We sell pet toys online and want a self-rolling ball for indoor cats, with a soft tail that it trails behind it. Most returns in this line are toys that arrive broken, jam with hair or die early.

1. Rolls both ways on hard floors and short carpet, at 1 m/s or more on a hard floor with a charged battery. Its path must not be a plain straight line, and it must free itself from walls.
2. 90 minutes of play per charge, from an ordinary USB-C lead with a plug body up to 12.5 x 6.5 mm.
3. Starts again when the cat touches it. Its owner can switch it without uncovering the charging port, which stays covered in play.
4. Shows by a glow at its side that it is on.
5. The ball is at least 45 mm across, so that it can't be swallowed. Without its tail the toy fits a 65 mm cube, for our smallest carton. With its tail it weighs no more than 85 g.
6. The tail changes by hand and takes a cat's tug of 20 N.
7. No small part comes loose in play.
8. Owners can clear wound hair without tools.
9. Survives a fall of 0.8 m onto a hard floor, in and out of its carton.
10. Returned toys can be opened with simple hand tools, to change the battery and resell them.
11. 300,000 a year, at a factory cost of 5 dollars or less.
12. The maker is a plastics and rubber moulder with hand assembly. It has no two-shot moulding machines and no ultrasonic welders.

---

**What the floor asks of the drive**

A 50 mm ball stays above the 45 mm limit and leaves room in the 65 mm cube. At 1 m/s it turns at 382 rpm. I estimate 2 mN m of wheel torque on a hard floor and 3 to 4.5 on carpet, still to be tested. The other loads are the 20 N tug and the fall, which brings 0.075 kg x 9.81 x 0.8 m = 0.6 J.

**What the motor pushes against**

A motor inside a ball needs something to hold its body still.

| Layout | Sized at the limits | Verdict |
|---|---|---|
| Hanging weight only | A 41 g core with its centre of mass 4.4 mm low reacts 41 x 9.81 x 4.4 / 1000 = 1.8 mN m. Reaching 4.5 takes about 28 g more steel, 10 mm down: about 97 g in all, even without a yoke | Over 85 g |
| Two driven half-balls | Steers, but needs a second motor, gear train and driver | Works against the 5 dollars |
| One wheel, with a yoke as torque arm | The yoke leans on the floor behind the wheel and trails the tail | Chosen |

The yoke's bridge reaches 30.8 mm from the axle, so it touches the floor about √(30.8² − 25²) = 18 mm behind the wheel. At 4.4 mN m it presses there with up to 0.24 N, a third of the toy's weight. The tread should slip at 7 to 9 mN m, before the yoke can lift the wheel.

Nothing steers. The 18 tread ribs slant 42 degrees from the axle, so the contact wanders sideways. With the tail's drag and the reversals, that should bend the path.

**Holding the yoke without a key**

A 20 N tug at the tail's rail, 29.4 mm from the axle, makes 590 mN m. A keyed yoke could pass all of it to the core. Instead the control arm grips an O-ring on the core's hub. The ring is 1.2 mm thick in a 0.95 mm gap, so it is squeezed by a fifth. I expect it to slip at about 100 mN m, or 20 if oily; the motor can make 10. The owner can refit the yoke at any angle.

The other arm runs on the wheel's 13 mm hub, behind two small barbed fingers. Both rings spring off by hand to clear hair. The bores differ (15.1 and 13.3 mm), so the yoke fits one way only.

**Motor and gears**

| Drive | Verdict |
|---|---|
| Bought in-line gearmotor | Its output must lie on the axle, which lifts the motor and takes the cell's place; costs more |
| Bare N20 motor and moulded spur gears | The motor lies 7.6 mm below the axle and adds to the low weight. Chosen |

Three stages of 9 to 27 teeth give 27:1, and one compound gear serves twice. At 0.15 A the motor runs at about 16,500 x (1 − 0.15/0.6) = 12,400 rpm. That is 460 rpm at the wheel, or 1.2 m/s. A hard floor asks less torque and lets it run faster, so I size the gears for 480 rpm.

| Wheel torque | mN m |
|---|---|
| Needed on carpet | 3 to 4.5 |
| At 0.15 A: 0.223 x 27 x 0.73 | about 4.4 |
| At the 0.3 A limit: 0.52 x 27 x 0.73 | 10 |

Running into a wall is worse, because the rotor must stop too. I estimate 180 mN m at the wheel, or 180 / 5.4 = 33 N on a tooth. That is why the output gear is 2.4 mm wide and the two large gears before it 1.2. It isn't enough yet: by Lewis, with a form factor near 0.4, the root sees 33 / (2.4 x 0.4 x 0.4) = 86 MPa, and acetal yields at about 65. The teeth must grow, or a slipping link must cap the blow.

The output gear's 6 mm hexagon enters the drive shell by 3.8 mm. The other shell runs on the core's hub, polycarbonate on acetal, with 0.25 mm of play.

**Materials and processes at 300,000 a year**

| Pieces | Material | Process, and what it asks |
|---|---|---|
| Tread, control cap | silicone | Pressed; the tread is peeled off its core |
| Drive shell, control shell | PC, smoke tinted | Injection moulded; they pass the light and snap together |
| Yoke arms, plain cap | ABS | Injection moulded; ABS takes solvent cement |
| Gear case, motor plate, button | ABS | Injection moulded; all features draw along the axle |
| Hub case | acetal (POM) | Injection moulded; two slides form the O-ring's groove |
| Pinion, compound gears, output gear | acetal (POM) | Injection moulded; gates kept off running faces |
| Tail clip | PA6 | Injection moulded, with a core pin for the tail |
| Two ballast plates | mild steel S235 | Blanked, tumbled, zinc plated |
| Board | FR4 | Etched, placed, reflowed |

Without two-shot moulding the tread is a separate skin, 0.25 mm smaller in radius than the shells and stretched on. Without welding the core closes with screws, the shells with four barbs, and the yoke with cement.

**A yoke that opens and survives a fall**

The bridge is 3.5 mm thick and runs about 2 mm off the stretched tread. The arms meet in its middle. Springing the yoke off stretches the bridge's inner face, so a dovetailed tenon, 6 mm wide and 7 long, lies there. Solid ABS then carries the tension and the cement works in shear.

The tail hooks round a 2.2 mm rail in the bridge. If the seam in the rail carried nothing, each half would be a 3 mm stub with 10 N on it, at 21 MPa. A hook slid to one side makes that 27. ABS yields at about 40, but the rail's sharp roots raise the stress and must be rounded.

**Port, button and light**

The USB-C socket stands upright in the hollow hub, with the button beside it. A tethered silicone cap covers both. Its boss is a ring, 2.8 to 7.6 mm across. The button sits 2.9 mm off the axle, so the ring presses it at any angle of the yoke. The cap's recess is 19.4 mm wide and takes the plug's body. The plug's push passes from the board through two pillars and the motor plate to the gear case.

Three green lights on the board, not drawn here, look through windows in the core at the wheel's smoke side ring. A vibration switch wakes the toy.

**Wiring**

Cell, motor and board all sit in the core, so no current crosses a turning joint. Two leads run from the cell and two from the motor. Their plugs have three and two poles and can't be swapped. The controller ends each pulse at 0.3 A, twice the cell's capacity per hour, and reverses when the current stays high.

**Assembly and service**

1. Pins, output gear and compound gears go into the gear case; the motor plate closes them in.
2. Ballast, foam pads, cell and board follow, and both plugs go in while the core is open.
3. Button and hub case go on, with three screws.
4. The shells snap round the core; tread and O-ring follow.
5. The control arm goes on with its cap, the tail slides over the rail's open end, and the drive arm is cemented on.

For repair, the yoke springs off and the tread peels back. A blade in the control shell's slot frees the barbs, and three screws open the core. Two more free the board, which lies over the cell.

**Check against the brief**

The model that follows can't be released until the three misses below, in running time, loose parts and hair, and the weak gear teeth above are put right.

| Need | Verdict |
|---|---|
| 1 m/s on a hard floor | Met by calculation: 1.2 m/s |
| Carpet, wandering path, walls | To be tested; 4.4 mN m falls just short of the 4.5 that thick patches ask, so they need short pushes above the rated torque. Running into a wall overloads the output gear's teeth, as worked out above, which must be put right first |
| 90 minutes | Missed in steady running on carpet, where 0.15 A gives 60 minutes. Reached only at a mean of 100 mA (150 mAh / 100 mA). The cell must hold at least 250 mAh: 0.15 A x 1.5 h = 225 mAh for the motor, and a tenth more for the lights and controller. That adds about 3 g, and its room in the core has to be worked out: in the present outline it would be 5 x 250 / 150 = 8.3 mm thick, or 9.1 with tolerance and swelling, where the core's wall leaves about 8 |
| USB-C plug, covered port | To be tested: the body of a seated plug clears the hub's rim by only 0.05 mm, and claws may open the cap. Mouldings vary by more than that, so the rim and button must sit lower; the cap's bead must grow if claws shift it |
| Switching through the cap | To be tested; I estimate 4 N on the cap |
| Waking by touch, side glow | To be tested |
| Ball 45 mm or more | Met: 50 mm |
| 65 mm cube | Met: about 56 x 53 x 50 mm |
| 85 g | Met with the present cell: 75 g. About 78 g with the larger one, to be weighed |
| 20 N tug | Straight back, the clip sees about 32 MPa and should hold; it bends open from 25 to 30 N. A sideways tug may pull the yoke off, since its control ring lets go at about 20 N: it needs a firmer catch that hands can still free. To be tested |
| No loose small parts | Missed, and to be tested: the plain cap is cemented, but the control cap's tether tears at about 20 N, no more than a cat's tug, and a cat could swallow the cap. The tether must hold 40 N, twice that tug, and pulling and biting have to be tested. Width alone won't do it: the two ends of its crossbar measure 2 x 2.2 x 1.2 = 5.3 mm², which at the tether's 6.9 N/mm² carry 37 N at best, and a wider slot lets them fold through sooner. The yoke's pocket has no height for a thicker bar, so a firmer anchor has to be worked out |
| Hair cleared by hand | Met for hair on the hubs: the yoke comes off. Hair drawn into the wheel's bearing needs a blade to part the shells, which misses the need. The shells' snap must let go by hand once the tread is off, and whether it then still holds in a fall has to be tested |
| Fall of 0.8 m | To be tested. A square hit on the bridge strains it by about 2.5 %, near yield, before the tread stops it. That leaves no margin: a thinner bridge or a smaller gap to the tread has to be worked out |
| Opening for repair | Possible with a blade and a screwdriver; whether the barbs let go unharmed is to be tested |
| 5 dollars | Not costed. One motor, moulded gears and blanked steel serve it, but parts, moulding and assembly time must be priced before release |

Four more weak spots stay open. The running gaps are unsealed, and need a guard against hair. Oil on the O-ring cuts its grip to a fifth, about 20 mN m against the motor's 10, to be measured. After a run the toy may stop leaning sideways on a yoke ring; the rings must be shaped to tip it back onto its tread. Nor is the life of motor and gears shown: it takes a run until they wear out.

design.py (build123d, millimetres) builds the pieces and their assembly, and ends with product, the parts list, where each made piece names the folder of its shop programs. Its other words: bodies: what moves as one, the first standing still; joins: how the copies of a body hold; joints: a tree, each at 0 in the pose drawn; holds_by: the pair that keeps a setting, or hand, or load; stops: copies that meet at the end of a range; couples: gears, screws, belts and cables; followers: pushed along until they touch; rolls: how it runs on the floor; cables: drawn only; order: each copy with the way it comes from, and how far; show: about six seconds of the product at work; slack: loose by nature, but captive; along: threaded on before the wire is fixed; flexes: a piece that bends as the hinge; limbs: a latch, tab or flap that bends as part of its piece; yearly: how many are made in a year; spec: the ratings, loads, sizes and flows of such a product; drives: what moves each axis. Part 1 of 2:

FILE: design.py
"""Self-rolling cat ball: a ribbed wheel turns round a weighted core; the yoke grips the core, trails the tail and leans on the floor as its torque arm."""
import math

from build123d import *


# Pieces on the axle are drawn about the ball's centre: Z along the axle toward the control end, X back, Y up.
DRAFT, WALL_DRAFT = 0.7, 0.55
SHUT_OFF = 4  # draft where a mould's core shuts on its cavity
LEAD = 0.3  # lead-in chamfers
RUN = 0.3  # play of moulded journals and thrust faces
FIT = 0.2  # play between two mouldings that don't move, and of screw holes
SLIP = 0.1  # play of pegs, bought parts and glued seats

# Tread
BALL_R = 25
TREAD_HALF = 19
TREAD_GRIP = 0.25  # stretch on the shells
RIBS = 18
RIB_DEPTH = 0.65
RIB_SLANT = 42
RIB_HALF = 16  # the ribs fade out here
MOULD_LINE = (0.3, 0.1)  # width and height of the fine ridge where the mould parts
TREAD_TURN = 80  # as fitted; nothing clocks it

# Shells, smoke tinted and frosted inside, so that the lights glow through the side ring
RING_R = 15.8
RING_FLAT_R = 13.6
SIDE_OUT = 19.9
WALL = 1.2
SHELL_R = 23.6
SHELL_WALL = 1.5
SIDE_IN = SIDE_OUT - WALL
LIP_IN_R, LIP_R, LIP_H = 21.3, 22.5, 3.4  # snap lip between the shells
BARB, BARB_AT, BARB_R, BARB_ANGLES = 0.45, 1.6, 5.6, (45, 135, 225, 315)
BARB_WINDOW = 17  # degrees; the tread covers the windows
KEY_W = 3
PRY_SLOT = (4, 3, 0.6)  # a blade presses the lip in here to part the shells

# Control hub: the shell runs on it, and an O-ring grips the yoke
HUB_D, HUB_FACE = 14.6, 22.35
HUB_RIM_R, HUB_RIM_H = 6.4, 0.4  # it stays under the body of a seated USB-C plug
HUB_ROOM_R = 5.8
BEARING_D, BEARING_PLAY = 17, 0.25  # polycarbonate on acetal, dry, 2 wide
O_RING, O_RING_AT = (13, 1.2), 21.3
GROOVE_D, GROOVE_W, GROOVE_END = 13.2, 1.6, 21.95
GRIP_D = 15.1  # squeezes the O-ring by a fifth: the yoke slips at about 100 mN m, and at 20 if oil gets in
GRIP_FROM = 20.6  # the bore has no lip to nick the O-ring; with the bridge's spring it lets go at about 20 N
GRIP_LEAD, GRIP_LEAD_ANGLE, GRIP_EDGE = 1, 18, 0.15  # lead-in to ISO 3601-2, with rounded edges; its mouth is wider than the fitted O-ring
GRIP_COLLAR_R = 8.35  # carries the lead-in, and seats on the hub's shoulder inside the shell's bore

# Drive hub, under the plain cap; too small for the yoke to go on the wrong way round
PIVOT_D, PIVOT_WALL, PIVOT_END = 13, 1.05, 22.9  # with silicone grease
PIVOT_LAND = 22.1  # the end of the ring's bore
WELL_R, WELL_FLOOR, COLLAR_R = 8, 18.9, 10  # the well lengthens the fingers and the hexagon socket
FINGER_W, FINGER_SLIT, FINGER_BARB, FINGER_END = 4, 1, 0.4, 23.2  # two fingers keep the ring on, and let go at about 25 N; their tips turn clear of the plain cap
SOCKET_D, SOCKET_END = 9, 21.9

# Yoke: drawn with its arm along X
YOKE_LIFT = 29
YOKE_IN = 20.3
YOKE_RING_R = 14.25
DOME_R, DOME_H, DOME_BACK = 28.5, 26.5, 2.3  # the outer face, an ellipsoid set back from the axle
ARCH_R, ARCH_H = 27.3, 25.2  # the inner face
BRIDGE_HALF = 7.3
NECK_ANGLE, NECK_R = 27, 16
YOKE_DRAFT = 1
YOKE_EDGE = 0.6
SEAM = 0.2  # the notch where the arms meet
YOKE_WALL = 1.5
POCKET_END = 19
LEDGE = 21.6
RIM_R, RIM_H = 8.3, 0.8
SCOOP_R, SCOOP_AT, SCOOP_FLOOR = 4, 6.8, 22.9
RAIL_AT, RAIL_D = (28.8, -6.1), 2.2
EYE_R, EYE_HALF = 5.5, 3  # room to unhook the tail with the yoke on the ball
TENON_AT, TENON_W, TENON_L = (27.15, 3.25), 6, 7  # on the bridge's inner face, which stretches when the arms are sprung off or the crown is hit
TENON_ROOT, TENON_TIP, TENON_FLARE, CEMENT = 1.9, 1, 10, 0.07  # solvent cement on its back and flanks, and on the seam

# Caps
CAP_R = 9.7
CAP_CROWN, CAP_SKIRT = 1.3, 1
CAP_GRIP, CAP_BEAD = 0.2, 0.35  # how far skirt and bead are squeezed on each side
CAP_BEAD_AT = (0.4, 0.7)
CAP_CATCHES, CAP_CATCH_H = [(110, 50), (250, 50)], 1  # bearing and width, in degrees, of the windows that the bead snaps into
CAP_GATE_SPAN, CAP_GATE_H = 24, 0.5  # a window in the drive arm's ledge takes the vestige of the plain cap's gate
PEEP = (34, 14)  # a like window shows the light while the cap is open
BOSS_D, BOSS_HOLE = 7.6, 2.8
BOSS_GAP = 0.6  # with the crown's spring and the switch, it takes 4 N on the cap to press the button
SYMBOL_R, SYMBOL_W, SYMBOL_DEPTH, SYMBOL_GAP = 5.3, 0.6, 0.35, 64
TETHER_W, TETHER_T, TETHER_SLIT = 2.4, 1.2, 0.6  # it tears at about 20 N; slits free it from the skirt, up to the crown
TETHER_SLOT_TOP = (23.8, 22.9)  # at the recess and at the back of its wall
TOGGLE_R, TOGGLE_L, TOGGLE_SPAN, TOGGLE_FOOT = 14, 2.2, 34, 20.45  # the tether's crossbar slides 3 mm inside the arm as the cap opens

# Tail clip and tail: drawn from the rail's centre, along X
CLIP_DROOP = 12
HOOK_IN_R, HOOK_R, HOOK_T = 1.6, 3.4, 3.2
HOOK_SHIFT, HOOK_EDGE = 0.3, 0.5  # the bow is slimmest at its nose, which passes the tread
TAIL_PULL = 20  # newtons, a cat's tug
SLEEVE_FROM, SLEEVE_TO = 9, 20
SLEEVE_D, SLEEVE_NOSE = (7.2, 8.2), (6.4, 2.4)
HOOK_BARB = [(1.8, 1.7), (1.3, 1.25), (1, 1.25), (0.6, HOOK_IN_R)]
HOOK_HEEL = [(6.1, -HOOK_IN_R), (7.8, 0.4), (6.1, 2.4)]  # the back of the loop
TONGUE = [(5.3, 1.7), (5.25, -0.2), (4.5, -0.9), (1.55, -0.9), (1.55, -0.15), (4, 0.1), (4.2, 2)]  # gives 0.7 to let the rail by
CLIP_NOTCH_AT, CLIP_NOTCH = 10.2, (1.3, 0.9)
BUMP_AT, BUMP_R = (17.2, -3.35), 1.3
SLEEVE_BORE, SLEEVE_DEPTH = 5.4, 9
TAIL_PATH = [(20, 0, 0), (31, 0.5, -1), (43, 2.5, -4), (55, 6.5, -3), (66, 11, 8), (73, 13.5, 25), (76, 15.5, 43)]
TAIL_GIRTH = [(0, 5.5), (0.06, 10.5), (0.12, 13.5), (0.22, 15), (0.38, 13.5), (0.55, 10.5), (0.75, 7.5), (1, 3)]  # share of the length, diameter
TAIL_TUFTS, TUFT_DEPTH = 26, 0.07

# Core
CORE_R = 20.4
CORE_END = 16.6
THRUST = WELL_FLOOR - WALL - RUN
GEAR_FLOOR = -15.1
CONTROL_ROOF = CORE_END - WALL
POST_R, POST_ANGLES = 16.6, (90, 215, 325)  # the lower two pass through the ballast and key it
POST_D, SPIGOT_D, SPIGOT_H = 4.2, 3.6, 0.8
CASE_SCREW, CASE_FLANGE = (2, 8), 2.2
SMALL_SCREW, SMALL_BOSS_D = (1.7, 5), 3.8
PILOT = 0.8  # pilot holes, as a share of the screw
PLATE_R, PLATE_UNDER, PLATE_T = 16.2, -8.6, 1.8
PLATE_TOP = PLATE_UNDER + PLATE_T
PLATE_SCREWS, PLATE_SCREW_SUNK = [(-9.3, -7.6), (5.5, 12)], 0.4
PLATE_PEGS, PEG_D, PEG_POST_D = [(-7.5, 11.8), (5, -12.9)], 1.6, 3
REST_R, REST_ANGLES = 14.8, (6, 174)  # ledges under the plate take the push of the USB plug
PILLAR_CORE = 2.2
GUARD_W, GUARD_TOP, SHELF_TOP = 18, 3, 6
LIGHT_R, GREEN_ANGLES, RED_ANGLE = 11.6, (60, 148, 270), 131
LIGHT_WINDOW_R, LIGHT_WINDOW = (10.2, 14.8), 24  # degrees wide; each light looks straight at the side ring

# Gear train, three greased stages of 27:9
MODULE, PINION_Z, WHEEL_Z = 0.4, 9, 27
PRESSURE_ANGLE, SHIFT, BACKLASH = 25, 0.2, 0.08
PINION_TIP_R, WHEEL_TIP_R = 2.27, 5.72
ROOT_RISE = 0.18  # the round root meets the flank this far above its bottom, or at the base circle
PINION_LEAD = 0.15  # on the face toward the motor, which also carries the gate
CENTRES = MODULE * (PINION_Z + WHEEL_Z) / 2 + 0.02
STAGE = WHEEL_Z / PINION_Z
WHEEL_W, PINION_W, GEAR_HUB_D, GEAR_HUB_H = 1.2, 2.3, 2.6, 0.1
OUTPUT_W = 2.4  # the last stage stops the rotor when the ball runs into a wall
OUTPUT_SUNK = 0.8  # its web is sunk round the spindle, which keeps the core pin short
WEB_R, WEB_SUNK, WEB_GATE_R = 3.6, 0.3, 3  # the compound gear is gated in its sunk web, and the vestige stands 0.2 over its face at most
GATE_GROOVE = (1.4, 0.4)  # width and depth of the groove in the motor plate that the first gear's vestige runs in
END_FLOAT, GEAR_GAP = 0.15, 0.6
GEAR_PLAY, JOURNAL_PLAY, PIN_PLAY = 0.06, 0.12, 0.02  # no mesh floats by more than 0.1; it could close by 0.12 or open by 0.14
PIN_D, PIN_L, PIN_FEET, PIN_FLOOR = 1.2, 8, (-15.6, -16.4), 0.7  # each pin is shut in between two blind holes
PIN_BOSS_D, PIN_BOSS_SHIFT = 3.5, 0.6
SPINDLE_D, SPINDLE_L, SPINDLE_FOOT, SPINDLE_KNURL = 2, 12, -19, 5
JOURNAL_D, HEX_AF, HEX_END = 7.2, 6, -21.5
KNURL, KNURL_PITCH, KNURL_BORE = 0.03, 0.35, 0.03  # height of the crests, their pitch, and how far the bore is under the shaft
FIRST_ANGLE = 21  # of the first gear, seen from the motor

# Motor, size N20
MOTOR_AT = (0, -7.6)
MOTOR_D, MOTOR_FLATS, MOTOR_L = 12, 10, 15
NOSE_D, NOSE_L, SHAFT_D, SHAFT_L = 4, 0.8, 1, 4.4
TAG_AT, TAG_L = 3.6, 1.4
MOTOR_HOLES, MOTOR_HOLE_DEPTH = [(-4.5, 0), (4.5, 0)], 2.2  # the N20's two M1.6 holes
MOTOR_SCREW, MOTOR_SCREW_HEAD, MOTOR_SCREW_SUNK = (1.6, 3), (3, 1), 0.4  # ISO 7046
MOTOR_CLEAR = 0.8

# Ballast and cell
BALLAST_R, BALLAST_T, BALLAST_CORNER, BALLAST_TOP, BALLAST_SEAT, BALLASTS = 18.4, 4, 2, -2.6, -4.5, 2
KEYWAY_CORNER = 1.2
SEAT_R, SEAT_ANGLES = 15.6, (194, 270, 346)  # ribs of the gear case that the ballast lies on
PAD, PAD_R, PAD_ANGLES, PAD_SQUEEZE, PAD_POST_D = (3, 5, 2), 15.9, (247, 293), 0.6, 3  # foam that keeps the ballast from rattling
CELL = (27, 5.3, 15.5)  # a 501525 pouch at its largest, with the protection circuit folded on
CELL_UNDER, CELL_SWELL, TAPE = 2.9, 0.5, (18, 0.5, 10)

# Board and controls
USB_AT, BUTTON_AT = (0, -2.1), (0, 2.9)
USB_SHELL, USB_MOUTH, USB_H = (8.94, 3.16), (8.34, 2.56), 9.25  # USB Type-C receptacle
USB_TONGUE, USB_DEPTH = (6.69, 0.7), 6.2
BUTTON_D, BUTTON_PROUD, BUTTON_CROWN = 4.4, 0.6, 0.3  # the crown clears the body of a USB-C plug
BUTTON_TRAVEL, BUTTON_FLOAT = 0.2, 0.3  # it rests on the switch, with its flange clear of the hub
FLANGE_D, FLANGE_T = 5.4, 1
STEM_D, STEM_CUP, BUTTON_CORE = 2.4, 1.3, 1.5  # the button stands on the stem by a cup while the core is closed
BOARD_R, BOARD_FLAT, BOARD_T = 12.9, 12.2, 1
BOARD_TOP = HUB_FACE - USB_H
BOARD_UNDER = BOARD_TOP - BOARD_T
BOARD_SCREWS, BOARD_HOLE = [(-9.7, 0), (9.7, 0)], 1.9
SWITCH, SWITCH_H = (4.5, 4.5, 3), 5
SENSOR_AT, SENSOR_D, SENSOR_L = (0, 10), 2.8, 7
LEAD_SOCKET_AT, MOTOR_POLES, CELL_POLES = (6.2, -5.2), 2, 3  # the cell's plug is too wide for the motor's socket
LEAD_SOCKET, LEAD_PLUG, LEAD_NOSE = (4.25, 2, 2.9), (5, 1, 2.8), (3, 1, 2)  # JST SH; each pole adds a pitch to the width
LEAD_MOUTH, LEAD_PITCH, LEAD_D, LEAD_BEND = 2.6, 1, 0.6, 2.6

UP = (Align.CENTER, Align.CENTER, Align.MIN)
DOWN = (Align.CENTER, Align.CENTER, Align.MAX)


def polar(r, angle, about=(0, 0)):
    return about[0] + r * math.cos(math.radians(angle)), about[1] + r * math.sin(math.radians(angle))


def bearing(a, b):
    return math.degrees(math.atan2(b[1] - a[1], b[0] - a[0]))


def leg(hypotenuse, other):
    return math.sqrt(hypotenuse**2 - other**2)


def level(z):
    return Plane.XY.offset(z)


FIRST_AT = polar(CENTRES, FIRST_ANGLE, MOTOR_AT)
SECOND_AT = polar(CENTRES, bearing((0, 0), FIRST_AT) + math.degrees(math.acos(math.hypot(*FIRST_AT) / 2 / CENTRES)))
SECOND_FOOT = GEAR_FLOOR + END_FLOAT
FIRST_FOOT = SECOND_FOOT + WHEEL_W + GEAR_GAP
COMPOUND_PINION_W = GEAR_HUB_H + OUTPUT_W + GEAR_GAP
GEAR_H = COMPOUND_PINION_W + WHEEL_W + GEAR_HUB_H
PINS = list(zip((FIRST_AT, SECOND_AT), PIN_FEET))
POSTS = [polar(POST_R, a) for a in POST_ANGLES]
BUTTON_TOP = HUB_FACE + BUTTON_PROUD
MOTOR_BACK = PLATE_TOP + MOTOR_L
BALLAST_FACE = BALLAST_SEAT + BALLASTS * BALLAST_T
BALLAST_NOTCH = (MOTOR_D / 2 + MOTOR_CLEAR, MOTOR_AT[1] - MOTOR_FLATS / 2 - MOTOR_CLEAR)  # a knock goes to the case's posts, not to the motor
BALLAST_EAR = (leg(BALLAST_R - BALLAST_CORNER, BALLAST_TOP - BALLAST_CORNER), BALLAST_TOP - BALLAST_CORNER)
POST_TOP = BALLAST_FACE + FIT
CASE_SEAT = POST_TOP + CASE_FLANGE
BEARING_FOOT = CORE_END + RUN
HUB_SHOULDER = GRIP_FROM - GRIP_LEAD
FINGER_CREST = PIVOT_LAND + RUN / 2 + FINGER_BARB


# Shared features

def ball_slice(r, z0, z1):
    with BuildPart() as p:
        Sphere(r)
        with Locations((0, 0, z0)):
            Box(3 * r, 3 * r, z1 - z0, align=UP, mode=Mode.INTERSECT)
    return p.part


def dome(r, h, back=0):
    """The upper half of an ellipsoid, set back along X."""
    with BuildPart() as p:
        with BuildSketch(Plane.XZ):
            with Locations((back, 0)):
                Ellipse(r, h)
                Rectangle(2 * r, 2 * h, align=(Align.MAX, Align.MIN), mode=Mode.INTERSECT)
        revolve(axis=Axis((back, 0, 0), (0, 0, 1)))
    return p.part


def crown(under=0.0):
    """The sphere that continues the yoke's dome over a cap."""
    r = DOME_R**2 / DOME_H
    with BuildPart() as p:
        with Locations((DOME_BACK, 0, DOME_H - r)):
            Sphere(r - under, rotation=(90, 0, 0))
    return p.part


def bore(at, d, mouth, floor, lead=LEAD, draft=0):
    """A hole along Z, with a lead-in at its mouth; d holds at half its depth."""
    way, lean = math.copysign(1, floor - mouth), abs(floor - mouth) / 2 * math.tan(math.radians(draft))
    with BuildPart() as p:
        with BuildSketch(Plane.XZ):
            Polygon((0, mouth), (d / 2 + lean + lead, mouth), (d / 2 + lean, mouth + way * lead), (d / 2 - lean, floor), (0, floor), align=None)
        revolve(axis=Axis.Z)
    return Pos(*at) * p.part


def peg(at, d, root, tip, lead=LEAD):
    """A pin along Z, with a chamfered tip."""
    way = math.copysign(1, tip - root)
    with BuildPart() as p:
        with BuildSketch(Plane.XZ):
            Polygon((0, root), (d / 2, root), (d / 2, tip - way * lead), (d / 2 - lead, tip), (0, tip), align=None)
        revolve(axis=Axis.Z)
    return Pos(*at) * p.part


def post_slots(width, r=POST_R, angles=POST_ANGLES):
    """Slots that start at r, as the three case screws do, and run out through the core's wall."""
    with BuildSketch() as s:
        for angle in angles:
            SlotCenterPoint(polar(r + 4, angle), polar(r, angle), width)
    return s.sketch


def sector(profile, angle, span):
    """A profile of (r, z) points, turned through span degrees about the bearing angle."""
    with BuildPart() as p:
        with BuildSketch(Plane.XZ.rotated((0, 0, angle - span / 2))):
            Polygon(*profile, align=None)
        revolve(axis=Axis.Z, revolution_arc=span)
    return p.part


def motor_outline():
    with BuildSketch() as s:
        Circle(MOTOR_D / 2)
        Rectangle(2 * MOTOR_D, MOTOR_FLATS, mode=Mode.INTERSECT)
    return s.sketch


def knurl(d, foot, length):
    """A straight knurl on a shaft of diameter d."""
    count = 2 * round(math.pi * d / KNURL_PITCH)
    with BuildPart() as p:
        with BuildSketch(level(foot)):
            Polygon(*[polar(d / 2 + KNURL * (-1) ** k, 360 * k / count) for k in range(count)], align=None)
        extrude(amount=length)
    return p.part


def gear_outline(teeth, shift, tip_r, backlash=0.0):
    """Involute teeth with full round roots, the first on +X."""
    pitch_r, pressure = MODULE * teeth / 2, math.radians(PRESSURE_ANGLE)
    base_r, root_r = pitch_r * math.cos(pressure), pitch_r + MODULE * (shift - 1.25)
    involute = lambda a: math.tan(a) - a
    thick = MODULE * (math.pi / 2 + 2 * shift * math.tan(pressure)) - backlash
    half = lambda r: math.degrees(thick / 2 / pitch_r + involute(pressure) - involute(math.acos(min(1, base_r / r))))
    foot_r = max(base_r, root_r + ROOT_RISE)
    radii = [foot_r + (tip_r - foot_r) * k / 2 for k in range(3)]
    with BuildSketch() as s:
        with BuildLine():
            for a in (360 * k / teeth for k in range(teeth)):
                for side in (-1, 1):
                    ThreePointArc(*[polar(r, a + side * half(r)) for r in radii])
                Line(polar(tip_r, a - half(tip_r)), polar(tip_r, a + half(tip_r)))
                ThreePointArc(polar(foot_r, a + half(foot_r)), polar(root_r, a + 180 / teeth), polar(foot_r, a + 360 / teeth - half(foot_r)))
        make_face()
    return s.sketch


def pinion_outline():
    return gear_outline(PINION_Z, SHIFT, PINION_TIP_R)


def wheel_outline():
    return gear_outline(WHEEL_Z, -SHIFT, WHEEL_TIP_R, BACKLASH)


# Wheel

def tread_section(z):
    """The ribbed outline at z. The ribs wind evenly with the latitude, and a crest stands on the floor."""
    twist = math.degrees(math.tan(math.radians(RIB_SLANT)) * math.asin(z / BALL_R))
    depth = RIB_DEPTH * max(0, 1 - abs(z / RIB_HALF) ** 3) ** 2
    groove = (0, 0.12, 0.62, 1, 0.62, 0.12)
    count = RIBS * len(groove)
    points = [(*polar(leg(BALL_R, z) - depth * groove[k % len(groove)], 270 + twist + 360 * k / count), z) for k in range(count)]
    return Face(Wire([Edge.make_spline(points, periodic=True, parameters=list(range(count + 1)))]))


def tread_room():
    with BuildPart() as p:
        Sphere(SHELL_R - TREAD_GRIP, rotation=(0, 0, 90))
        Cylinder(RING_R - TREAD_GRIP, 3 * BALL_R, rotation=(0, 0, 90))
    return p.part


def tread_skin():
    edge = math.asin(TREAD_HALF / BALL_R)
    sections = [tread_section(BALL_R * math.sin(edge * k / 8)) for k in range(-8, 9)]
    with BuildPart() as ribbed:
        loft(sections)
    with BuildPart() as p:
        Box(3 * BALL_R, MOULD_LINE[0], 2 * TREAD_HALF)
        add(scale(ribbed.part, 1 + MOULD_LINE[1] / BALL_R, mode=Mode.PRIVATE), mode=Mode.INTERSECT)
        add(ribbed.part)
    return p.part


def make_tread():
    with BuildPart() as p:
        add(tread_skin())
        add(tread_room(), mode=Mode.SUBTRACT)
    return p.part


def shell_bowl(middle):
    """What both shells share: the bowl and the dark side ring. middle: the profile inside the ring, from the outer face round to the inner."""
    inner_r, step_r = SHELL_R - SHELL_WALL, RING_R - SHELL_WALL
    with BuildPart() as p:
        with BuildSketch(Plane.XZ):
            with BuildLine():
                RadiusArc((SHELL_R, 0), (RING_R, leg(SHELL_R, RING_R)), -SHELL_R)
                Line((RING_R, leg(SHELL_R, RING_R)), (RING_R, TREAD_HALF))
                RadiusArc((RING_R, TREAD_HALF), (RING_FLAT_R, SIDE_OUT), -4)
                Polyline((RING_FLAT_R, SIDE_OUT), *middle, (step_r - 1.2, SIDE_IN), (step_r - 0.1, SIDE_IN - 0.8), (step_r, leg(inner_r, step_r)))
                RadiusArc((step_r, leg(inner_r, step_r)), (LIP_IN_R - 0.1, leg(inner_r, LIP_IN_R - 0.1)), inner_r)
                Polyline((LIP_IN_R - 0.1, leg(inner_r, LIP_IN_R - 0.1)), (LIP_IN_R, 0), (SHELL_R, 0))
            make_face()
        revolve(axis=Axis.Z)
    return p.part


def pivot_lean(z):
    """The draft of the drive hub, which is true to size at the end of the ring's bore."""
    return (z - PIVOT_LAND) * math.tan(math.radians(WALL_DRAFT))


def finger_band(width, taper):
    """A slab along Y, through both fingers; it has that width at their roots."""
    with BuildPart() as p:
        with BuildSketch(level(WELL_FLOOR - WALL)):
            Rectangle(width + 2 * WALL * math.tan(math.radians(taper)), 2 * PIVOT_D)
        extrude(amount=DOME_H - WELL_FLOOR, taper=taper)
    return p.part


def finger_windows(top):
    """Openings in the well's floor under the fingers' barbs, and the room above them up to top. Their sides run on from the fingers' sides."""
    r, under = PIVOT_D / 2, WELL_FLOOR - WALL
    with BuildPart() as p:
        with BuildSketch(level(under)):
            Rectangle(2 * PIVOT_D, PIVOT_D + 2 * WALL)
        extrude(amount=top - under, taper=SHUT_OFF)
        add(finger_band(FINGER_W, SHUT_OFF), mode=Mode.INTERSECT)
        with BuildSketch(Plane.XZ):
            Polygon((0, under), (r + pivot_lean(under), under), (r + pivot_lean(top), top), (0, top), align=None)
        revolve(axis=Axis.Z, mode=Mode.SUBTRACT)
    return p.part


def hexagon(af, root, tip):
    """The drive hexagon or its socket; neither has draft, so that the flats bear all along."""
    with BuildPart() as p:
        with BuildSketch(level(root)):
            RegularPolygon(af / 2, 6, major_radius=False)
        extrude(amount=tip - root)
    return p.part


def make_drive_shell():
    """Drawn with its hub along +Z, and turned over in the assembly."""
    r, collar, under, ramp = PIVOT_D / 2, YOKE_IN - RUN, WELL_FLOOR - WALL, FINGER_CREST - FINGER_BARB
    inside = lambda z: (r - PIVOT_WALL + pivot_lean(z), z)
    with BuildPart() as fingers:
        with BuildSketch(Plane.XZ):  # the barb holds by a ramp of 45 degrees, and leads in at 38
            Polygon(inside(WELL_FLOOR), (r + pivot_lean(WELL_FLOOR), WELL_FLOOR), (r + pivot_lean(ramp), ramp), (r + FINGER_BARB, FINGER_CREST),
                    (r + FINGER_BARB, FINGER_CREST + SLIP), (r + 0.05, FINGER_END), inside(FINGER_END), align=None)
        revolve(axis=Axis.Z)
        add(finger_band(FINGER_W, SHUT_OFF), mode=Mode.INTERSECT)
    with BuildPart() as pivot:
        with BuildSketch(Plane.XZ):
            Polygon(inside(WELL_FLOOR), (r - pivot_lean(WELL_FLOOR), WELL_FLOOR), (r - pivot_lean(PIVOT_END - LEAD), PIVOT_END - LEAD),
                    (r - LEAD, PIVOT_END), inside(PIVOT_END), align=None)
        revolve(axis=Axis.Z)
        add(finger_band(FINGER_W + 2 * FINGER_SLIT, -WALL_DRAFT), mode=Mode.SUBTRACT)
        add(fingers.part)
    with BuildPart() as barbs:
        with Locations((0, 0, -BARB_AT)), Locations(*[polar(LIP_R + BARB - BARB_R, angle) for angle in BARB_ANGLES]):
            Cylinder(BARB_R, LEAD, align=DOWN)
            with Locations((0, 0, -LEAD)):
                Cone(BARB_R - BARB - FIT, BARB_R, LIP_H - BARB_AT - LEAD, align=DOWN)
        Cylinder((LIP_IN_R + LIP_R) / 2, LIP_H, align=DOWN, mode=Mode.SUBTRACT)
    with BuildPart() as p:
        add(shell_bowl([(COLLAR_R, SIDE_OUT), (COLLAR_R, collar), (COLLAR_R - 1, collar), (WELL_R, WELL_FLOOR), (0, WELL_FLOOR),
                        (0, under), (WELL_R + 0.5, under), (WELL_R + 1.5, SIDE_IN)]))
        add(pivot.part)
        add(finger_windows(WELL_FLOOR), mode=Mode.SUBTRACT)
        with BuildSketch(level(WELL_FLOOR)):  # boss round the drive hexagon
            Circle(SOCKET_D / 2)
        extrude(amount=SOCKET_END + WALL - WELL_FLOOR, taper=DRAFT)
        add(hexagon(HEX_AF + SLIP, under, SOCKET_END), mode=Mode.SUBTRACT)
        with Locations((0, 0, under)):
            Cone(JOURNAL_D / 2, HEX_AF / 2, 2 * LEAD, align=UP, mode=Mode.SUBTRACT)
        with BuildSketch(Plane.XZ):  # snap lip
            Polygon((LIP_IN_R, 0), (LIP_IN_R + 0.04, -LIP_H), (LIP_R - 0.05, -LIP_H), (LIP_R, -BARB_AT), (LIP_R, 0), align=None)
        revolve(axis=Axis.Z)
        add(barbs.part)
        with Locations((0, LIP_R, 0)):  # notch for the other shell's key
            Box(KEY_W + FIT, 4, LIP_H, align=DOWN, mode=Mode.SUBTRACT)
    return p.part


def barb_windows():
    """Open toward the hub, so that the mould's cavity forms the square ledges that the barbs catch on. They lean where it shuts on the core."""
    ledge, head, top = BARB_AT - SLIP, LIP_H + 2 * FIT, 3 * LIP_H
    back = LIP_R - (head - ledge) * math.tan(math.radians(SHUT_OFF))
    profile = [(LIP_R, ledge), (BALL_R, ledge), (BALL_R, top), (back - SLIP, top), (back, head)]
    return [sector(profile, angle, BARB_WINDOW) for angle in BARB_ANGLES]


def make_control_shell():
    seat_r, r = LIP_R + SLIP / 2, (BEARING_D + BEARING_PLAY) / 2
    with BuildPart() as lip_room:
        with BuildSketch(Plane.XZ):
            Polygon((0, 0), (seat_r + LEAD, 0), (seat_r, LEAD), (seat_r, BARB_AT), (seat_r - 0.04, LIP_H + FIT), (0, LIP_H + FIT), align=None)
        revolve(axis=Axis.Z)
        with Locations((0, -LIP_R, 0)):  # the key stays
            Box(KEY_W, 4, 2 * LIP_H, align=UP, mode=Mode.SUBTRACT)
    with BuildPart() as p:
        add(shell_bowl([(r, SIDE_OUT), (r, BEARING_FOOT + LEAD), (r + LEAD, BEARING_FOOT), (r + WALL, BEARING_FOOT),
                        (r + WALL + 0.1, SIDE_IN - 0.4), (r + WALL + 0.5, SIDE_IN)]))
        add(lip_room.part, mode=Mode.SUBTRACT)
        add(barb_windows(), mode=Mode.SUBTRACT)
        with Locations((0, SHELL_R, 0)):
            Box(*PRY_SLOT, align=UP, mode=Mode.SUBTRACT)
    return p.part


# Yoke

def yoke_outline(inset):
    """A ring that narrows into the bridge."""
    r, half = YOKE_RING_R - inset, BRIDGE_HALF - inset
    leave = polar(r, 90 - NECK_ANGLE)
    corner = leave[0] + (leave[1] - half) / math.tan(math.radians(NECK_ANGLE))
    with BuildSketch() as s:
        with BuildLine():
            FilletPolyline(leave, (corner, half), (DOME_R + 5, half), radius=NECK_R + inset)
            mirror(about=Plane.XZ)
            Line((DOME_R + 5, half), (DOME_R + 5, -half))
            ThreePointArc(leave, (-r, 0), (leave[0], -leave[1]))
        make_face()
    return s.sketch


def yoke_prism(inset):
    """The outline along the axle, with draft; it is true to size at the ring's inner face."""
    slope = math.tan(math.radians(YOKE_DRAFT))
    sections = [level(z) * yoke_outline(inset + (z - YOKE_IN) * slope) for z in (-1, DOME_H + 1)]
    with BuildPart() as p:
        loft(sections, ruled=True)
    return p.part


def arch(more=0.0):
    """The room that the ball turns in."""
    with BuildPart() as p:
        add(dome(ARCH_R + more, ARCH_H + more))
        split(bisect_by=level(YOKE_IN + more), keep=Keep.BOTTOM)
    return p.part


def yoke_arm(hand, seat):
    """One arm, without its tenon or mortise; hand is the side opposite the eye, seat the profile of its bore and rim."""
    rail = (RAIL_AT[0], hand * RAIL_AT[1])
    with BuildPart() as pocket:
        add(yoke_prism(YOKE_WALL))
        split(bisect_by=Plane.YZ.offset(POCKET_END), keep=Keep.BOTTOM)
        add(dome(DOME_R - WALL, DOME_H - WALL, DOME_BACK), mode=Mode.INTERSECT)
        Cone(CAP_R + WALL - 0.4, CAP_R + WALL + 0.1, DOME_H, align=UP, mode=Mode.SUBTRACT)
    with BuildPart() as p:
        add(yoke_prism(0))
        add(dome(DOME_R, DOME_H, DOME_BACK), mode=Mode.INTERSECT)
        rim = p.faces().filter_by(GeomType.REVOLUTION).edges()
        fillet([e for e in rim if e.center().Z > 1 and abs(e.center().Y) > 1 or e.center().X < -CAP_R], YOKE_EDGE)
        add(arch(), mode=Mode.SUBTRACT)
        chamfer(p.faces().filter_by(Plane.XY).sort_by(Axis.Z)[0].edges(), SEAM)
        add(pocket.part, mode=Mode.SUBTRACT)
        with BuildSketch(Plane.XZ):  # the bore, the rim and the cap's recess
            Polygon((0, YOKE_IN), *seat, (CAP_R, LEDGE), (CAP_R, DOME_H + 1), (0, DOME_H + 1), align=None)
        revolve(axis=Axis.Z, mode=Mode.SUBTRACT)
        with BuildSketch():  # the eye leaves a round rail for the hook
            with Locations(rail):
                Circle(EYE_R)
                Circle(RAIL_D / 2, mode=Mode.SUBTRACT)
        extrude(amount=EYE_HALF, mode=Mode.SUBTRACT)
    return p.part


def tenon(hand, end, play=0.0, inward=0.0):
    """A dovetailed wedge from the seam to z = end; its back leans with the bridge. inward opens its mortise toward the tread."""
    at = (TENON_AT[0], hand * TENON_AT[1])
    lean = abs(end) * math.tan(math.radians(DRAFT))
    sections = ((-math.copysign(SEAM, end), 0, TENON_ROOT, TENON_W), (end, lean, TENON_TIP, TENON_W - 2 * LEAD))
    with BuildPart() as p:
        for z, shift, thick, wide in sections:
            with BuildSketch(Plane((*at, z), x_dir=(*at, 0), z_dir=(0, 0, 1))):
                with Locations((shift + thick + play, 0)):
                    Trapezoid(wide + 2 * play, thick + play + inward, 90 - TENON_FLARE, rotation=90, align=(Align.CENTER, Align.MIN))
        loft(ruled=True)
    return p.part


def make_control_arm():
    r, rim_top = GRIP_D / 2, LEDGE + RIM_H
    inside, behind = CAP_R - 0.4, CAP_R + WALL + 0.2  # the faces of the recess's wall, with room to spare
    with BuildPart() as p:
        add(yoke_arm(1, [(r, YOKE_IN), (r, rim_top), (RIM_R - 0.1, rim_top), (RIM_R, LEDGE)]))
        with BuildSketch(Plane.XZ):  # the collar
            Polygon((r, HUB_SHOULDER), (GRIP_COLLAR_R - 0.02, HUB_SHOULDER), (GRIP_COLLAR_R, YOKE_IN), (r, YOKE_IN), align=None)
        revolve(axis=Axis.Z)
        with Locations((0, 0, HUB_SHOULDER)):  # the lead-in for the O-ring
            Cone(r + GRIP_LEAD * math.tan(math.radians(GRIP_LEAD_ANGLE)), r, GRIP_LEAD, align=UP, mode=Mode.SUBTRACT)
        fillet([e for e in p.edges().filter_by(GeomType.CIRCLE) if e.is_closed and e.radius < GRIP_COLLAR_R - SLIP and e.center().Z < O_RING_AT], GRIP_EDGE)
        for angle, span in (*CAP_CATCHES, PEEP):
            add(sector([(inside, YOKE_IN), (behind, YOKE_IN), (behind, LEDGE + CAP_CATCH_H), (inside, LEDGE + CAP_CATCH_H)], angle, span), mode=Mode.SUBTRACT)
        with BuildSketch(Plane.XZ):  # slot for the cap's tether
            Polygon((inside, YOKE_IN), (behind, YOKE_IN), (behind, TETHER_SLOT_TOP[1]), (inside, TETHER_SLOT_TOP[0]), align=None)
        extrude(amount=(TETHER_W + FIT) / 2, both=True, mode=Mode.SUBTRACT)
        with BuildSketch(level(SCOOP_FLOOR)):  # nail scoop
            with Locations((-SCOOP_AT, 0)):
                Circle(SCOOP_R)
        extrude(amount=3, taper=-40, mode=Mode.SUBTRACT)
        add(tenon(1, -TENON_L))
    return p.part


def make_drive_arm():
    """Drawn with its ring along +Z, and turned over in the assembly."""
    r, behind, top = (PIVOT_D + RUN) / 2, CAP_R + WALL + 0.2, LEDGE + CAP_GATE_H
    with BuildPart() as p:
        add(yoke_arm(-1, [(r + LEAD, YOKE_IN), (r, YOKE_IN + LEAD), (r, PIVOT_LAND), (r + WALL, PIVOT_LAND), (RIM_R, LEDGE)]))
        add(sector([(RIM_R + SLIP, YOKE_IN), (behind, YOKE_IN), (behind, top), (RIM_R + SLIP, top)], 0, CAP_GATE_SPAN), mode=Mode.SUBTRACT)
        add(tenon(-1, TENON_L + FIT, CEMENT, TENON_ROOT), mode=Mode.SUBTRACT)
    return p.part


def cap_hollow():
    with BuildPart() as p:
        Cone(CAP_R - CAP_SKIRT + 0.4, CAP_R - CAP_SKIRT - 0.1, DOME_H, align=UP)
        add(crown(CAP_CROWN), mode=Mode.INTERSECT)
    return p.part


def cap_shell(skirt):
    """A hollow crown on a skirt of that outer profile."""
    with BuildPart() as p:
        with BuildSketch(Plane.XZ):
            Polygon((0, LEDGE), *skirt, (0, DOME_H + 1), align=None)
        revolve(axis=Axis.Z)
        add(crown(), mode=Mode.INTERSECT)
        fillet(p.faces().filter_by(GeomType.SPHERE).edges(), 0.3)
        add(cap_hollow(), mode=Mode.SUBTRACT)
    return p.part


def make_plain_cap():
    """Rigid, and cemented into its ring, so that a cat can't get it loose"""
    r = CAP_R - CEMENT / 2
    return cap_shell([(r - LEAD, LEDGE), (r, LEDGE + LEAD), (r - 0.06, DOME_H + 1)])


def tether_underside():
    """From the foot of the skirt, down through the slot, into the crossbar."""
    return [(CAP_R - CAP_SKIRT, LEDGE), (CAP_R, LEDGE), (TOGGLE_R - 1, TOGGLE_FOOT), (TOGGLE_R + TOGGLE_L / 2, TOGGLE_FOOT)]


def make_control_cap():
    """The tether is 7 long, and needs 6 to lie folded back. Its crossbar is threaded through the slot end first, and then lies across it."""
    r, bead_r = CAP_R + CAP_GRIP, CAP_R + CAP_BEAD
    with BuildPart() as slits:
        with Locations((CAP_R, 0, LEDGE)):
            Box(4, TETHER_W + 2 * TETHER_SLIT, DOME_H, align=UP)
        add(crown(CAP_CROWN), mode=Mode.INTERSECT)
    with BuildPart() as tether:
        with BuildSketch(Plane.XZ):
            under = tether_underside()
            root = [(CAP_R - SLIP, DOME_H), (CAP_R - SLIP - TETHER_T, DOME_H), (CAP_R - SLIP - TETHER_T, LEDGE + LEAD)]
            Polygon(*under, *[(x, z + TETHER_T) for x, z in under[:1:-1]], (CAP_R + 0.4, LEDGE + TETHER_T - SLIP), (CAP_R - SLIP, LEDGE + TETHER_T + 0.4), *root, align=None)
        extrude(amount=TETHER_W / 2, both=True)
        add(crown(CAP_CROWN / 2), mode=Mode.INTERSECT)
        out, top = TOGGLE_R + TOGGLE_L, TOGGLE_FOOT + TETHER_T
        add(sector([(TOGGLE_R, TOGGLE_FOOT), (out, TOGGLE_FOOT), (out, top), (TOGGLE_R, top)], 0, TOGGLE_SPAN))
        roots = [e for e in tether.edges().filter_by(Axis.Z) if abs(abs(e.center().Y) - TETHER_W / 2) < 0.01 and abs(e.center().X - TOGGLE_R) < 0.2]
        fillet(roots, 0.5)
    with BuildPart() as symbol:
        with BuildSketch(level(LEDGE)):
            with BuildLine(mode=Mode.PRIVATE) as ring:
                CenterArc((0, 0), SYMBOL_R, 90 + SYMBOL_GAP / 2, 360 - SYMBOL_GAP)
            SlotArc(ring.edge(), SYMBOL_W)
            with Locations((0, SYMBOL_R / 5)):
                SlotOverall(1.5 * SYMBOL_R, SYMBOL_W, rotation=90)
        extrude(amount=DOME_H - LEDGE + 1)
        add(crown(SYMBOL_DEPTH), mode=Mode.SUBTRACT)
    with BuildPart() as boss:  # presses the button through the shut cap
        with BuildSketch(level(BUTTON_TOP + BOSS_GAP)):
            Circle(BOSS_D / 2)
            Circle(BOSS_HOLE / 2, mode=Mode.SUBTRACT)
        extrude(amount=DOME_H - BUTTON_TOP)
        add(crown(CAP_CROWN / 2), mode=Mode.INTERSECT)
    with BuildPart() as p:
        add(cap_shell([(CAP_R - 0.1, LEDGE), *[(bead_r, LEDGE + z) for z in CAP_BEAD_AT], (r, LEDGE + CAP_BEAD_AT[1] + LEAD), (r, DOME_H + 1)]))
        add(slits.part, mode=Mode.SUBTRACT)
        add(tether.part)
        add(boss.part)
        add(symbol.part, mode=Mode.SUBTRACT)
    return p.part


# Tail

def make_tail_clip():
    shoulder = (HOOK_HEEL[-1][0], HOOK_R)
    with BuildSketch() as loop:  # the opening, from the throat round the rail and the tongue
        with BuildLine():
            Polyline(shoulder, (shoulder[0], 2 * HOOK_R), (HOOK_BARB[0][0], 2 * HOOK_R), *HOOK_BARB, (0, HOOK_IN_R))
            ThreePointArc((0, HOOK_IN_R), (-HOOK_IN_R, 0), (0, -HOOK_IN_R))
            Line((0, -HOOK_IN_R), HOOK_HEEL[0])
            ThreePointArc(*HOOK_HEEL)
            RadiusArc(HOOK_HEEL[-1], TONGUE[0], -0.9)
            Polyline(*TONGUE)
            RadiusArc(TONGUE[-1], shoulder, 1.9)
        make_face()
    with BuildPart() as hook:
        with BuildSketch():
            SlotCenterPoint((SLEEVE_FROM / 2, 0), (HOOK_SHIFT, 0), 2 * HOOK_R)
        extrude(amount=HOOK_T / 2, both=True)
        fillet(hook.faces().filter_by(Plane.XY).edges(), HOOK_EDGE)
    with BuildPart() as p:
        with BuildSketch():  # sleeve
            with BuildLine():
                Polyline((SLEEVE_FROM, SLEEVE_D[0] / 2), (SLEEVE_TO - 0.5, SLEEVE_D[1] / 2), (SLEEVE_TO, SLEEVE_D[1] / 2 - 0.5), (SLEEVE_TO, 0), (SLEEVE_NOSE[0], 0), SLEEVE_NOSE)
                RadiusArc(SLEEVE_NOSE, (SLEEVE_FROM, SLEEVE_D[0] / 2), 4)
            make_face()
        revolve(axis=Axis.X)
        add(hook.part)
        extrude(loop.sketch, SLEEVE_D[1], both=True, mode=Mode.SUBTRACT)
        with Locations((CLIP_NOTCH_AT, -SLEEVE_D[0] / 2, 0)):  # notch and thumb bump on the spine
            Box(*CLIP_NOTCH, SLEEVE_D[1], mode=Mode.SUBTRACT)
        with Locations(BUMP_AT):
            Sphere(BUMP_R, rotation=(0, 90, 0))
        with BuildSketch(Plane.YZ.offset(SLEEVE_TO)):
            Circle(SLEEVE_BORE / 2)
        extrude(amount=-SLEEVE_DEPTH, taper=DRAFT, mode=Mode.SUBTRACT)
    return p.part


def make_tail():
    """Tapered chenille: a row of tufts along a curl, and the root that is glued into the clip."""
    path = Edge.make_spline(TAIL_PATH, tangents=[(1, 0, 0), (0.1, 0.1, 1)])
    sections = []
    for k in range(2 * TAIL_TUFTS + 1):
        t = k / (2 * TAIL_TUFTS)
        (t0, d0), (t1, d1) = next(pair for pair in zip(TAIL_GIRTH, TAIL_GIRTH[1:]) if t <= pair[1][0])
        d = (d0 + (d1 - d0) * (t - t0) / (t1 - t0)) * (1 + TUFT_DEPTH * (-1) ** k * min(1, 6 * t, 6 * (1 - t)) ** 2)
        way = path % t
        sections.append(Face(Wire.make_circle(d / 2, Plane(path @ t, x_dir=way.cross(Vector(0, 1, 0)), z_dir=way))))
    with BuildPart() as p:
        loft(sections)
        with BuildSketch(Plane.YZ.offset(SLEEVE_TO)):
            Circle((SLEEVE_BORE - SLIP) / 2)
        extrude(amount=-SLEEVE_DEPTH, taper=DRAFT)
    return p.part


# Core

def make_gear_case():
    """The drive half of the core."""
    pilot_floor = CASE_SEAT - CASE_SCREW[1] - 1.5
    with BuildPart() as fittings:
        for outline, top in ((post_slots(POST_D), 0), (post_slots(WALL, SEAT_R, SEAT_ANGLES), BALLAST_SEAT), (post_slots(PEG_POST_D, REST_R, REST_ANGLES), PLATE_UNDER)):
            extrude(Pos(0, 0, top) * outline, CORE_END + top, dir=(0, 0, -1), taper=-DRAFT)
        for places, d, top in ((PLATE_SCREWS, SMALL_BOSS_D, PLATE_UNDER), (PLATE_PEGS, PEG_POST_D, PLATE_UNDER), ([FIRST_AT], SMALL_BOSS_D, FIRST_FOOT - END_FLOAT),
                               ([MOTOR_AT], GEAR_HUB_D, PLATE_TOP - SHAFT_L - RUN)):  # the last keeps the pinion on its shaft
            with BuildSketch(level(top)):
                with Locations(*places):
                    Circle(d / 2)
            extrude(amount=-CORE_END - top, taper=-DRAFT)
        add(ball_slice(CORE_R - WALL / 2, GEAR_FLOOR - 0.5, 0), mode=Mode.INTERSECT)
    with BuildPart() as p:
        add(ball_slice(CORE_R, -CORE_END, 0))
        add(ball_slice(CORE_R - WALL, GEAR_FLOOR, 0), mode=Mode.SUBTRACT)
        add(fittings.part)
        add(peg((0, 0), JOURNAL_D + 2 * WALL + 0.6, -CORE_END, -THRUST))
        add(peg(SECOND_AT, PIN_BOSS_D, -CORE_END, PIN_FEET[1] - PIN_FLOOR, 0.2))
        add(bore((0, 0), JOURNAL_D + JOURNAL_PLAY, GEAR_FLOOR, -THRUST), mode=Mode.SUBTRACT)
        for at in PLATE_PEGS:
            add(peg(at, PEG_D, PLATE_UNDER, PLATE_TOP))
        with BuildSketch():  # the posts rise through the ballast
            with Locations(*POSTS):
                Circle(POST_D / 2 - 0.01)
        extrude(amount=POST_TOP, taper=WALL_DRAFT)
        for at in POSTS:
            add(peg(at, SPIGOT_D, POST_TOP, POST_TOP + SPIGOT_H))
            add(bore(at, PILOT * CASE_SCREW[0], POST_TOP + SPIGOT_H, pilot_floor, 0.25, DRAFT), mode=Mode.SUBTRACT)
            add(bore(at, PILLAR_CORE, -CORE_END, pilot_floor - WALL, 0.1, DRAFT), mode=Mode.SUBTRACT)
        for at in PLATE_SCREWS:
            add(bore(at, PILOT * SMALL_SCREW[0], PLATE_UNDER, PLATE_TOP - PLATE_SCREW_SUNK - SMALL_SCREW[1] - 0.8, LEAD, DRAFT), mode=Mode.SUBTRACT)
        for (at, foot), gear_foot in zip(PINS, (FIRST_FOOT, SECOND_FOOT)):
            add(bore(at, PIN_D + PIN_PLAY, gear_foot - END_FLOAT, foot, 0.15), mode=Mode.SUBTRACT)
    return p.part


def light_windows():
    near, far = LIGHT_WINDOW_R
    profile = [(near + 0.2, BOARD_UNDER - 1), (far - 0.2, BOARD_UNDER - 1), (far, CORE_END + 1), (near, CORE_END + 1)]
    return [sector(profile, angle, LIGHT_WINDOW) for angle in (*GREEN_ANGLES, RED_ANGLE)]

def make_hub_case():
    """The control half of the core, with the hollow hub."""
    pad_top = BALLAST_FACE + PAD[2] - PAD_SQUEEZE
    with BuildPart() as fittings:
        for outline, foot in ((post_slots(POST_D + 2.2), POST_TOP), (post_slots(PAD_POST_D, PAD_R, PAD_ANGLES), pad_top)):  # these stop the ballast and press its foam
            extrude(Pos(0, 0, foot) * outline, CORE_END - foot, dir=(0, 0, 1), taper=-DRAFT)
        add(ball_slice(CORE_R - WALL / 2, 0, CONTROL_ROOF + 0.5), mode=Mode.INTERSECT)
    with BuildPart() as p:
        add(ball_slice(CORE_R, 0, CORE_END))
        add(ball_slice(CORE_R - WALL, 0, CONTROL_ROOF), mode=Mode.SUBTRACT)
        add(fittings.part)
        with BuildSketch(Plane.XZ):  # the shell's journal, the yoke's shoulder, the O-ring's groove and the rim round the controls
            r, end_r, top, groove = BEARING_D / 2, HUB_D / 2, HUB_FACE + HUB_RIM_H, GROOVE_END - GROOVE_W
            Polygon((0, CORE_END), (r + 0.02, CORE_END), (r - 0.02, HUB_SHOULDER - LEAD), (r - LEAD, HUB_SHOULDER), (end_r, HUB_SHOULDER), (end_r, groove),
                    (GROOVE_D / 2, groove), (GROOVE_D / 2, GROOVE_END), (end_r, GROOVE_END), (end_r, top - LEAD), (end_r - LEAD, top),
                    (HUB_RIM_R, top), (HUB_RIM_R - HUB_RIM_H, HUB_FACE), (0, HUB_FACE), align=None)
        revolve(axis=Axis.Z)
        with BuildSketch(Plane.XZ):
            Polygon((0, CONTROL_ROOF), (r - WALL, CONTROL_ROOF), (r - WALL - 0.1, YOKE_IN - 2 * WALL), (HUB_ROOM_R + 0.05, YOKE_IN - WALL),
                    (HUB_ROOM_R, HUB_FACE - WALL), (0, HUB_FACE - WALL), align=None)
        revolve(axis=Axis.Z, mode=Mode.SUBTRACT)
        with BuildSketch(level(HUB_FACE - WALL)) as mouth:  # the socket's opening, with a lead-in from inside
            with Locations(USB_AT):
                RectangleRounded(USB_SHELL[0] + RUN, USB_SHELL[1] + RUN, 1.5)
        extrude(amount=WALL, mode=Mode.SUBTRACT)
        extrude(Pos(0, 0, LEAD) * mouth.sketch, LEAD, dir=(0, 0, -1), taper=-40, mode=Mode.SUBTRACT)
        add(bore(BUTTON_AT, BUTTON_D + RUN, HUB_FACE - WALL, HUB_FACE, 0.15), mode=Mode.SUBTRACT)
        add(light_windows(), mode=Mode.SUBTRACT)
        extrude(Pos(0, 0, CASE_SEAT) * post_slots(POST_D), CORE_END, dir=(0, 0, 1), taper=-DRAFT, mode=Mode.SUBTRACT)
        for at in POSTS:
            add(bore(at, SPIGOT_D + SLIP, POST_TOP, POST_TOP + SPIGOT_H, 0.2), mode=Mode.SUBTRACT)
            add(bore(at, CASE_SCREW[0] + FIT, POST_TOP + SPIGOT_H, CASE_SEAT, 0.1), mode=Mode.SUBTRACT)
    return p.part


def make_motor_plate():
    """Closes the gearbox, and carries the motor, the cell and the board."""
    walls = [((0, CELL_UNDER - TAPE[1] - WALL / 2 + SLIP), (2 * BOARD_SCREWS[1][0], WALL), SHELF_TOP),  # the cell's shelf, which braces the pillars
             ((0, CELL_UNDER + CELL[1] + CELL_SWELL + WALL / 2), (GUARD_W, WALL), GUARD_TOP)]  # and its guard
    pin_mouths = (PLATE_UNDER, SECOND_FOOT + GEAR_H + END_FLOAT)
    pilot_floor = BOARD_TOP - SMALL_SCREW[1] - 0.8
    with BuildPart() as countersink:
        with BuildSketch(Plane.XZ):
            r, head_r = (MOTOR_SCREW[0] + FIT) / 2, (MOTOR_SCREW_HEAD[0] + FIT) / 2
            neck = PLATE_UNDER + MOTOR_SCREW_SUNK + MOTOR_SCREW_HEAD[1] - FIT / 2
            Polygon((0, PLATE_UNDER), (head_r, PLATE_UNDER), (head_r, neck - head_r + r), (r, neck), (r, PLATE_TOP), (0, PLATE_TOP), align=None)
        revolve(axis=Axis.Z)
    with BuildPart() as p:
        with BuildSketch(level(PLATE_UNDER)):
            Circle(PLATE_R)
            add(post_slots(POST_D + 3 * RUN), mode=Mode.SUBTRACT)
            add(post_slots(WALL + 3 * RUN, SEAT_R, SEAT_ANGLES), mode=Mode.SUBTRACT)
        extrude(amount=PLATE_T)
        for at, size, top in walls:
            with BuildSketch(level(PLATE_TOP)):
                with Locations(at):
                    Rectangle(*size)
            extrude(amount=top - PLATE_TOP, taper=WALL_DRAFT)
        with BuildSketch(level(BOARD_UNDER)):  # pillars for the board, cored from below
            with Locations(*BOARD_SCREWS):
                Circle(SMALL_BOSS_D / 2)
        extrude(amount=PLATE_TOP - BOARD_UNDER, taper=-WALL_DRAFT)
        for at in BOARD_SCREWS:
            add(bore(at, PILOT * SMALL_SCREW[0], BOARD_UNDER, pilot_floor, LEAD, DRAFT), mode=Mode.SUBTRACT)
            add(bore(at, PILLAR_CORE, PLATE_UNDER, pilot_floor - 2 * WALL, 0.1, DRAFT), mode=Mode.SUBTRACT)
        add(peg((0, 0), SPINDLE_D + 2 * WALL, PLATE_TOP, SPINDLE_FOOT + SPINDLE_L + 1.1))
        add(peg(polar(PIN_BOSS_SHIFT, bearing(FIRST_AT, SECOND_AT), SECOND_AT), PIN_BOSS_D, PLATE_UNDER, pin_mouths[1], 0.1))  # set back from the first gear
        add(bore((0, 0), SPINDLE_D + GEAR_PLAY, PLATE_UNDER, SPINDLE_FOOT + SPINDLE_L + END_FLOAT), mode=Mode.SUBTRACT)
        add(bore(MOTOR_AT, NOSE_D + SLIP / 2, PLATE_TOP, PLATE_UNDER, 0.15), mode=Mode.SUBTRACT)
        with BuildSketch(level(PLATE_UNDER)):
            with Locations(FIRST_AT):
                Circle(WEB_GATE_R + GATE_GROOVE[0] / 2)
                Circle(WEB_GATE_R - GATE_GROOVE[0] / 2, mode=Mode.SUBTRACT)
        extrude(amount=GATE_GROOVE[1], mode=Mode.SUBTRACT)
        with Locations(MOTOR_AT), Locations(*MOTOR_HOLES):
            add(countersink.part, mode=Mode.SUBTRACT)
        for (at, foot), mouth in zip(PINS, pin_mouths):
            add(bore(at, PIN_D + PIN_PLAY, mouth, foot + PIN_L + RUN, 0.15), mode=Mode.SUBTRACT)
        add(bore(PLATE_PEGS[1], PEG_D + SLIP, PLATE_UNDER, PLATE_TOP, 0.2), mode=Mode.SUBTRACT)
        with BuildSketch(level(PLATE_UNDER)):  # the far peg only clocks the plate
            with Locations(PLATE_PEGS[0]):
                SlotOverall(PEG_D + 2 * RUN, PEG_D + SLIP, rotation=bearing(*PLATE_PEGS))
        extrude(amount=PLATE_T, mode=Mode.SUBTRACT)
        for at in PLATE_SCREWS:
            add(bore(at, SMALL_BOSS_D - FIT, PLATE_TOP, PLATE_TOP - PLATE_SCREW_SUNK, 0.05), mode=Mode.SUBTRACT)
            add(bore(at, SMALL_SCREW[0] + FIT, PLATE_TOP - PLATE_SCREW_SUNK, PLATE_UNDER, 0.1), mode=Mode.SUBTRACT)
    return p.part


def make_pinion():
    with BuildPart() as p:
        extrude(pinion_outline(), PINION_W, dir=(0, 0, 1))
        add(bore((0, 0), SHAFT_D - KNURL_BORE, PINION_W, 0, PINION_LEAD), mode=Mode.SUBTRACT)
    return p.part


def make_compound_gear():
    with BuildPart() as p:
        extrude(pinion_outline(), COMPOUND_PINION_W, dir=(0, 0, 1))
        extrude(Pos(0, 0, COMPOUND_PINION_W) * wheel_outline(), WHEEL_W, dir=(0, 0, 1))
        with Locations((0, 0, GEAR_H)):
            Cylinder(GEAR_HUB_D / 2, WHEEL_W, align=DOWN)
        with BuildSketch(level(COMPOUND_PINION_W + WHEEL_W)):
            Circle(WEB_R)
            Circle(GEAR_HUB_D / 2, mode=Mode.SUBTRACT)
        extrude(amount=-WEB_SUNK, taper=15, mode=Mode.SUBTRACT)
        add(bore((0, 0), PIN_D + GEAR_PLAY, 0, GEAR_H, 0.15), mode=Mode.SUBTRACT)
    return p.part


def make_output_gear():
    top = SECOND_FOOT + GEAR_HUB_H + OUTPUT_W
    with BuildPart() as p:
        extrude(Pos(0, 0, SECOND_FOOT + GEAR_HUB_H) * wheel_outline(), OUTPUT_W, dir=(0, 0, 1))
        add(peg((0, 0), JOURNAL_D + 1.8, top, SECOND_FOOT, GEAR_HUB_H / 2))
        add(peg((0, 0), JOURNAL_D, top, -THRUST, 0.1))
        with BuildPart():
            add(hexagon(HEX_AF, -THRUST, HEX_END))
            add(peg((0, 0), JOURNAL_D, -THRUST, HEX_END, 0.7), mode=Mode.INTERSECT)
        with BuildSketch(level(top)):
            Circle(WEB_R)
        extrude(amount=-OUTPUT_SUNK, taper=15, mode=Mode.SUBTRACT)
        add(bore((0, 0), SPINDLE_D - KNURL_BORE, top - OUTPUT_SUNK, SPINDLE_FOOT), mode=Mode.SUBTRACT)
    return p.part


def ballast_outline():
    r, notch, ear = BALLAST_CORNER, BALLAST_NOTCH, BALLAST_EAR
    rim = polar(BALLAST_R, bearing((0, 0), ear))
    with BuildSketch() as s:
        with BuildLine():
            FilletPolyline((0, notch[1]), notch, (notch[0], BALLAST_TOP), (ear[0], BALLAST_TOP), radius=r)
            RadiusArc((ear[0], BALLAST_TOP), rim, r)
            RadiusArc(rim, (0, -BALLAST_R), BALLAST_R)
            mirror(about=Plane.YZ)
        make_face()
        add(post_slots(POST_D + FIT), mode=Mode.SUBTRACT)  # keyways for the case's posts
        fillet([v for v in s.vertices() if min(math.dist((v.X, v.Y), at) for at in POSTS) < POST_D / 2 + 1 and math.hypot(v.X, v.Y) > BALLAST_R - 0.01], KEYWAY_CORNER)
    return s.sketch


def make_ballast():
    with BuildPart() as p:
        extrude(ballast_outline(), BALLAST_T, dir=(0, 0, 1))
    return p.part


def make_button():
    under, foot, r = HUB_FACE - WALL - BUTTON_FLOAT, BOARD_TOP + SWITCH_H - STEM_CUP, BUTTON_D / 2
    with BuildPart() as p:
        with BuildSketch(Plane.XZ):
            with BuildLine():
                Polyline((0, BUTTON_TOP), (0, under), (r, under), (r, BUTTON_TOP - BUTTON_CROWN))
                TangentArc((0, BUTTON_TOP), (r, BUTTON_TOP - BUTTON_CROWN), tangent=(1, 0))
            make_face()
        revolve(axis=Axis.Z)
        with Locations((0, 0, under)):
            Cylinder(FLANGE_D / 2, FLANGE_T, align=DOWN)
        with BuildSketch(level(under - FLANGE_T)):
            Circle(r)
        extrude(amount=foot + FLANGE_T - under, taper=1)
        add(bore((0, 0), STEM_D + FIT, foot, foot + STEM_CUP, 0.2), mode=Mode.SUBTRACT)
        add(bore((0, 0), BUTTON_CORE, foot + STEM_CUP, under, 0.05, DRAFT), mode=Mode.SUBTRACT)
    return p.part


def make_board():
    with BuildPart() as p:
        with BuildSketch():
            Circle(BOARD_R)
            with Locations((0, BOARD_FLAT)):
                Rectangle(3 * BOARD_R, BOARD_R, align=(Align.CENTER, Align.MIN), mode=Mode.SUBTRACT)
            with Locations(*BOARD_SCREWS):
                Circle(BOARD_HOLE / 2, mode=Mode.SUBTRACT)
        extrude(amount=BOARD_T)
    return p.part
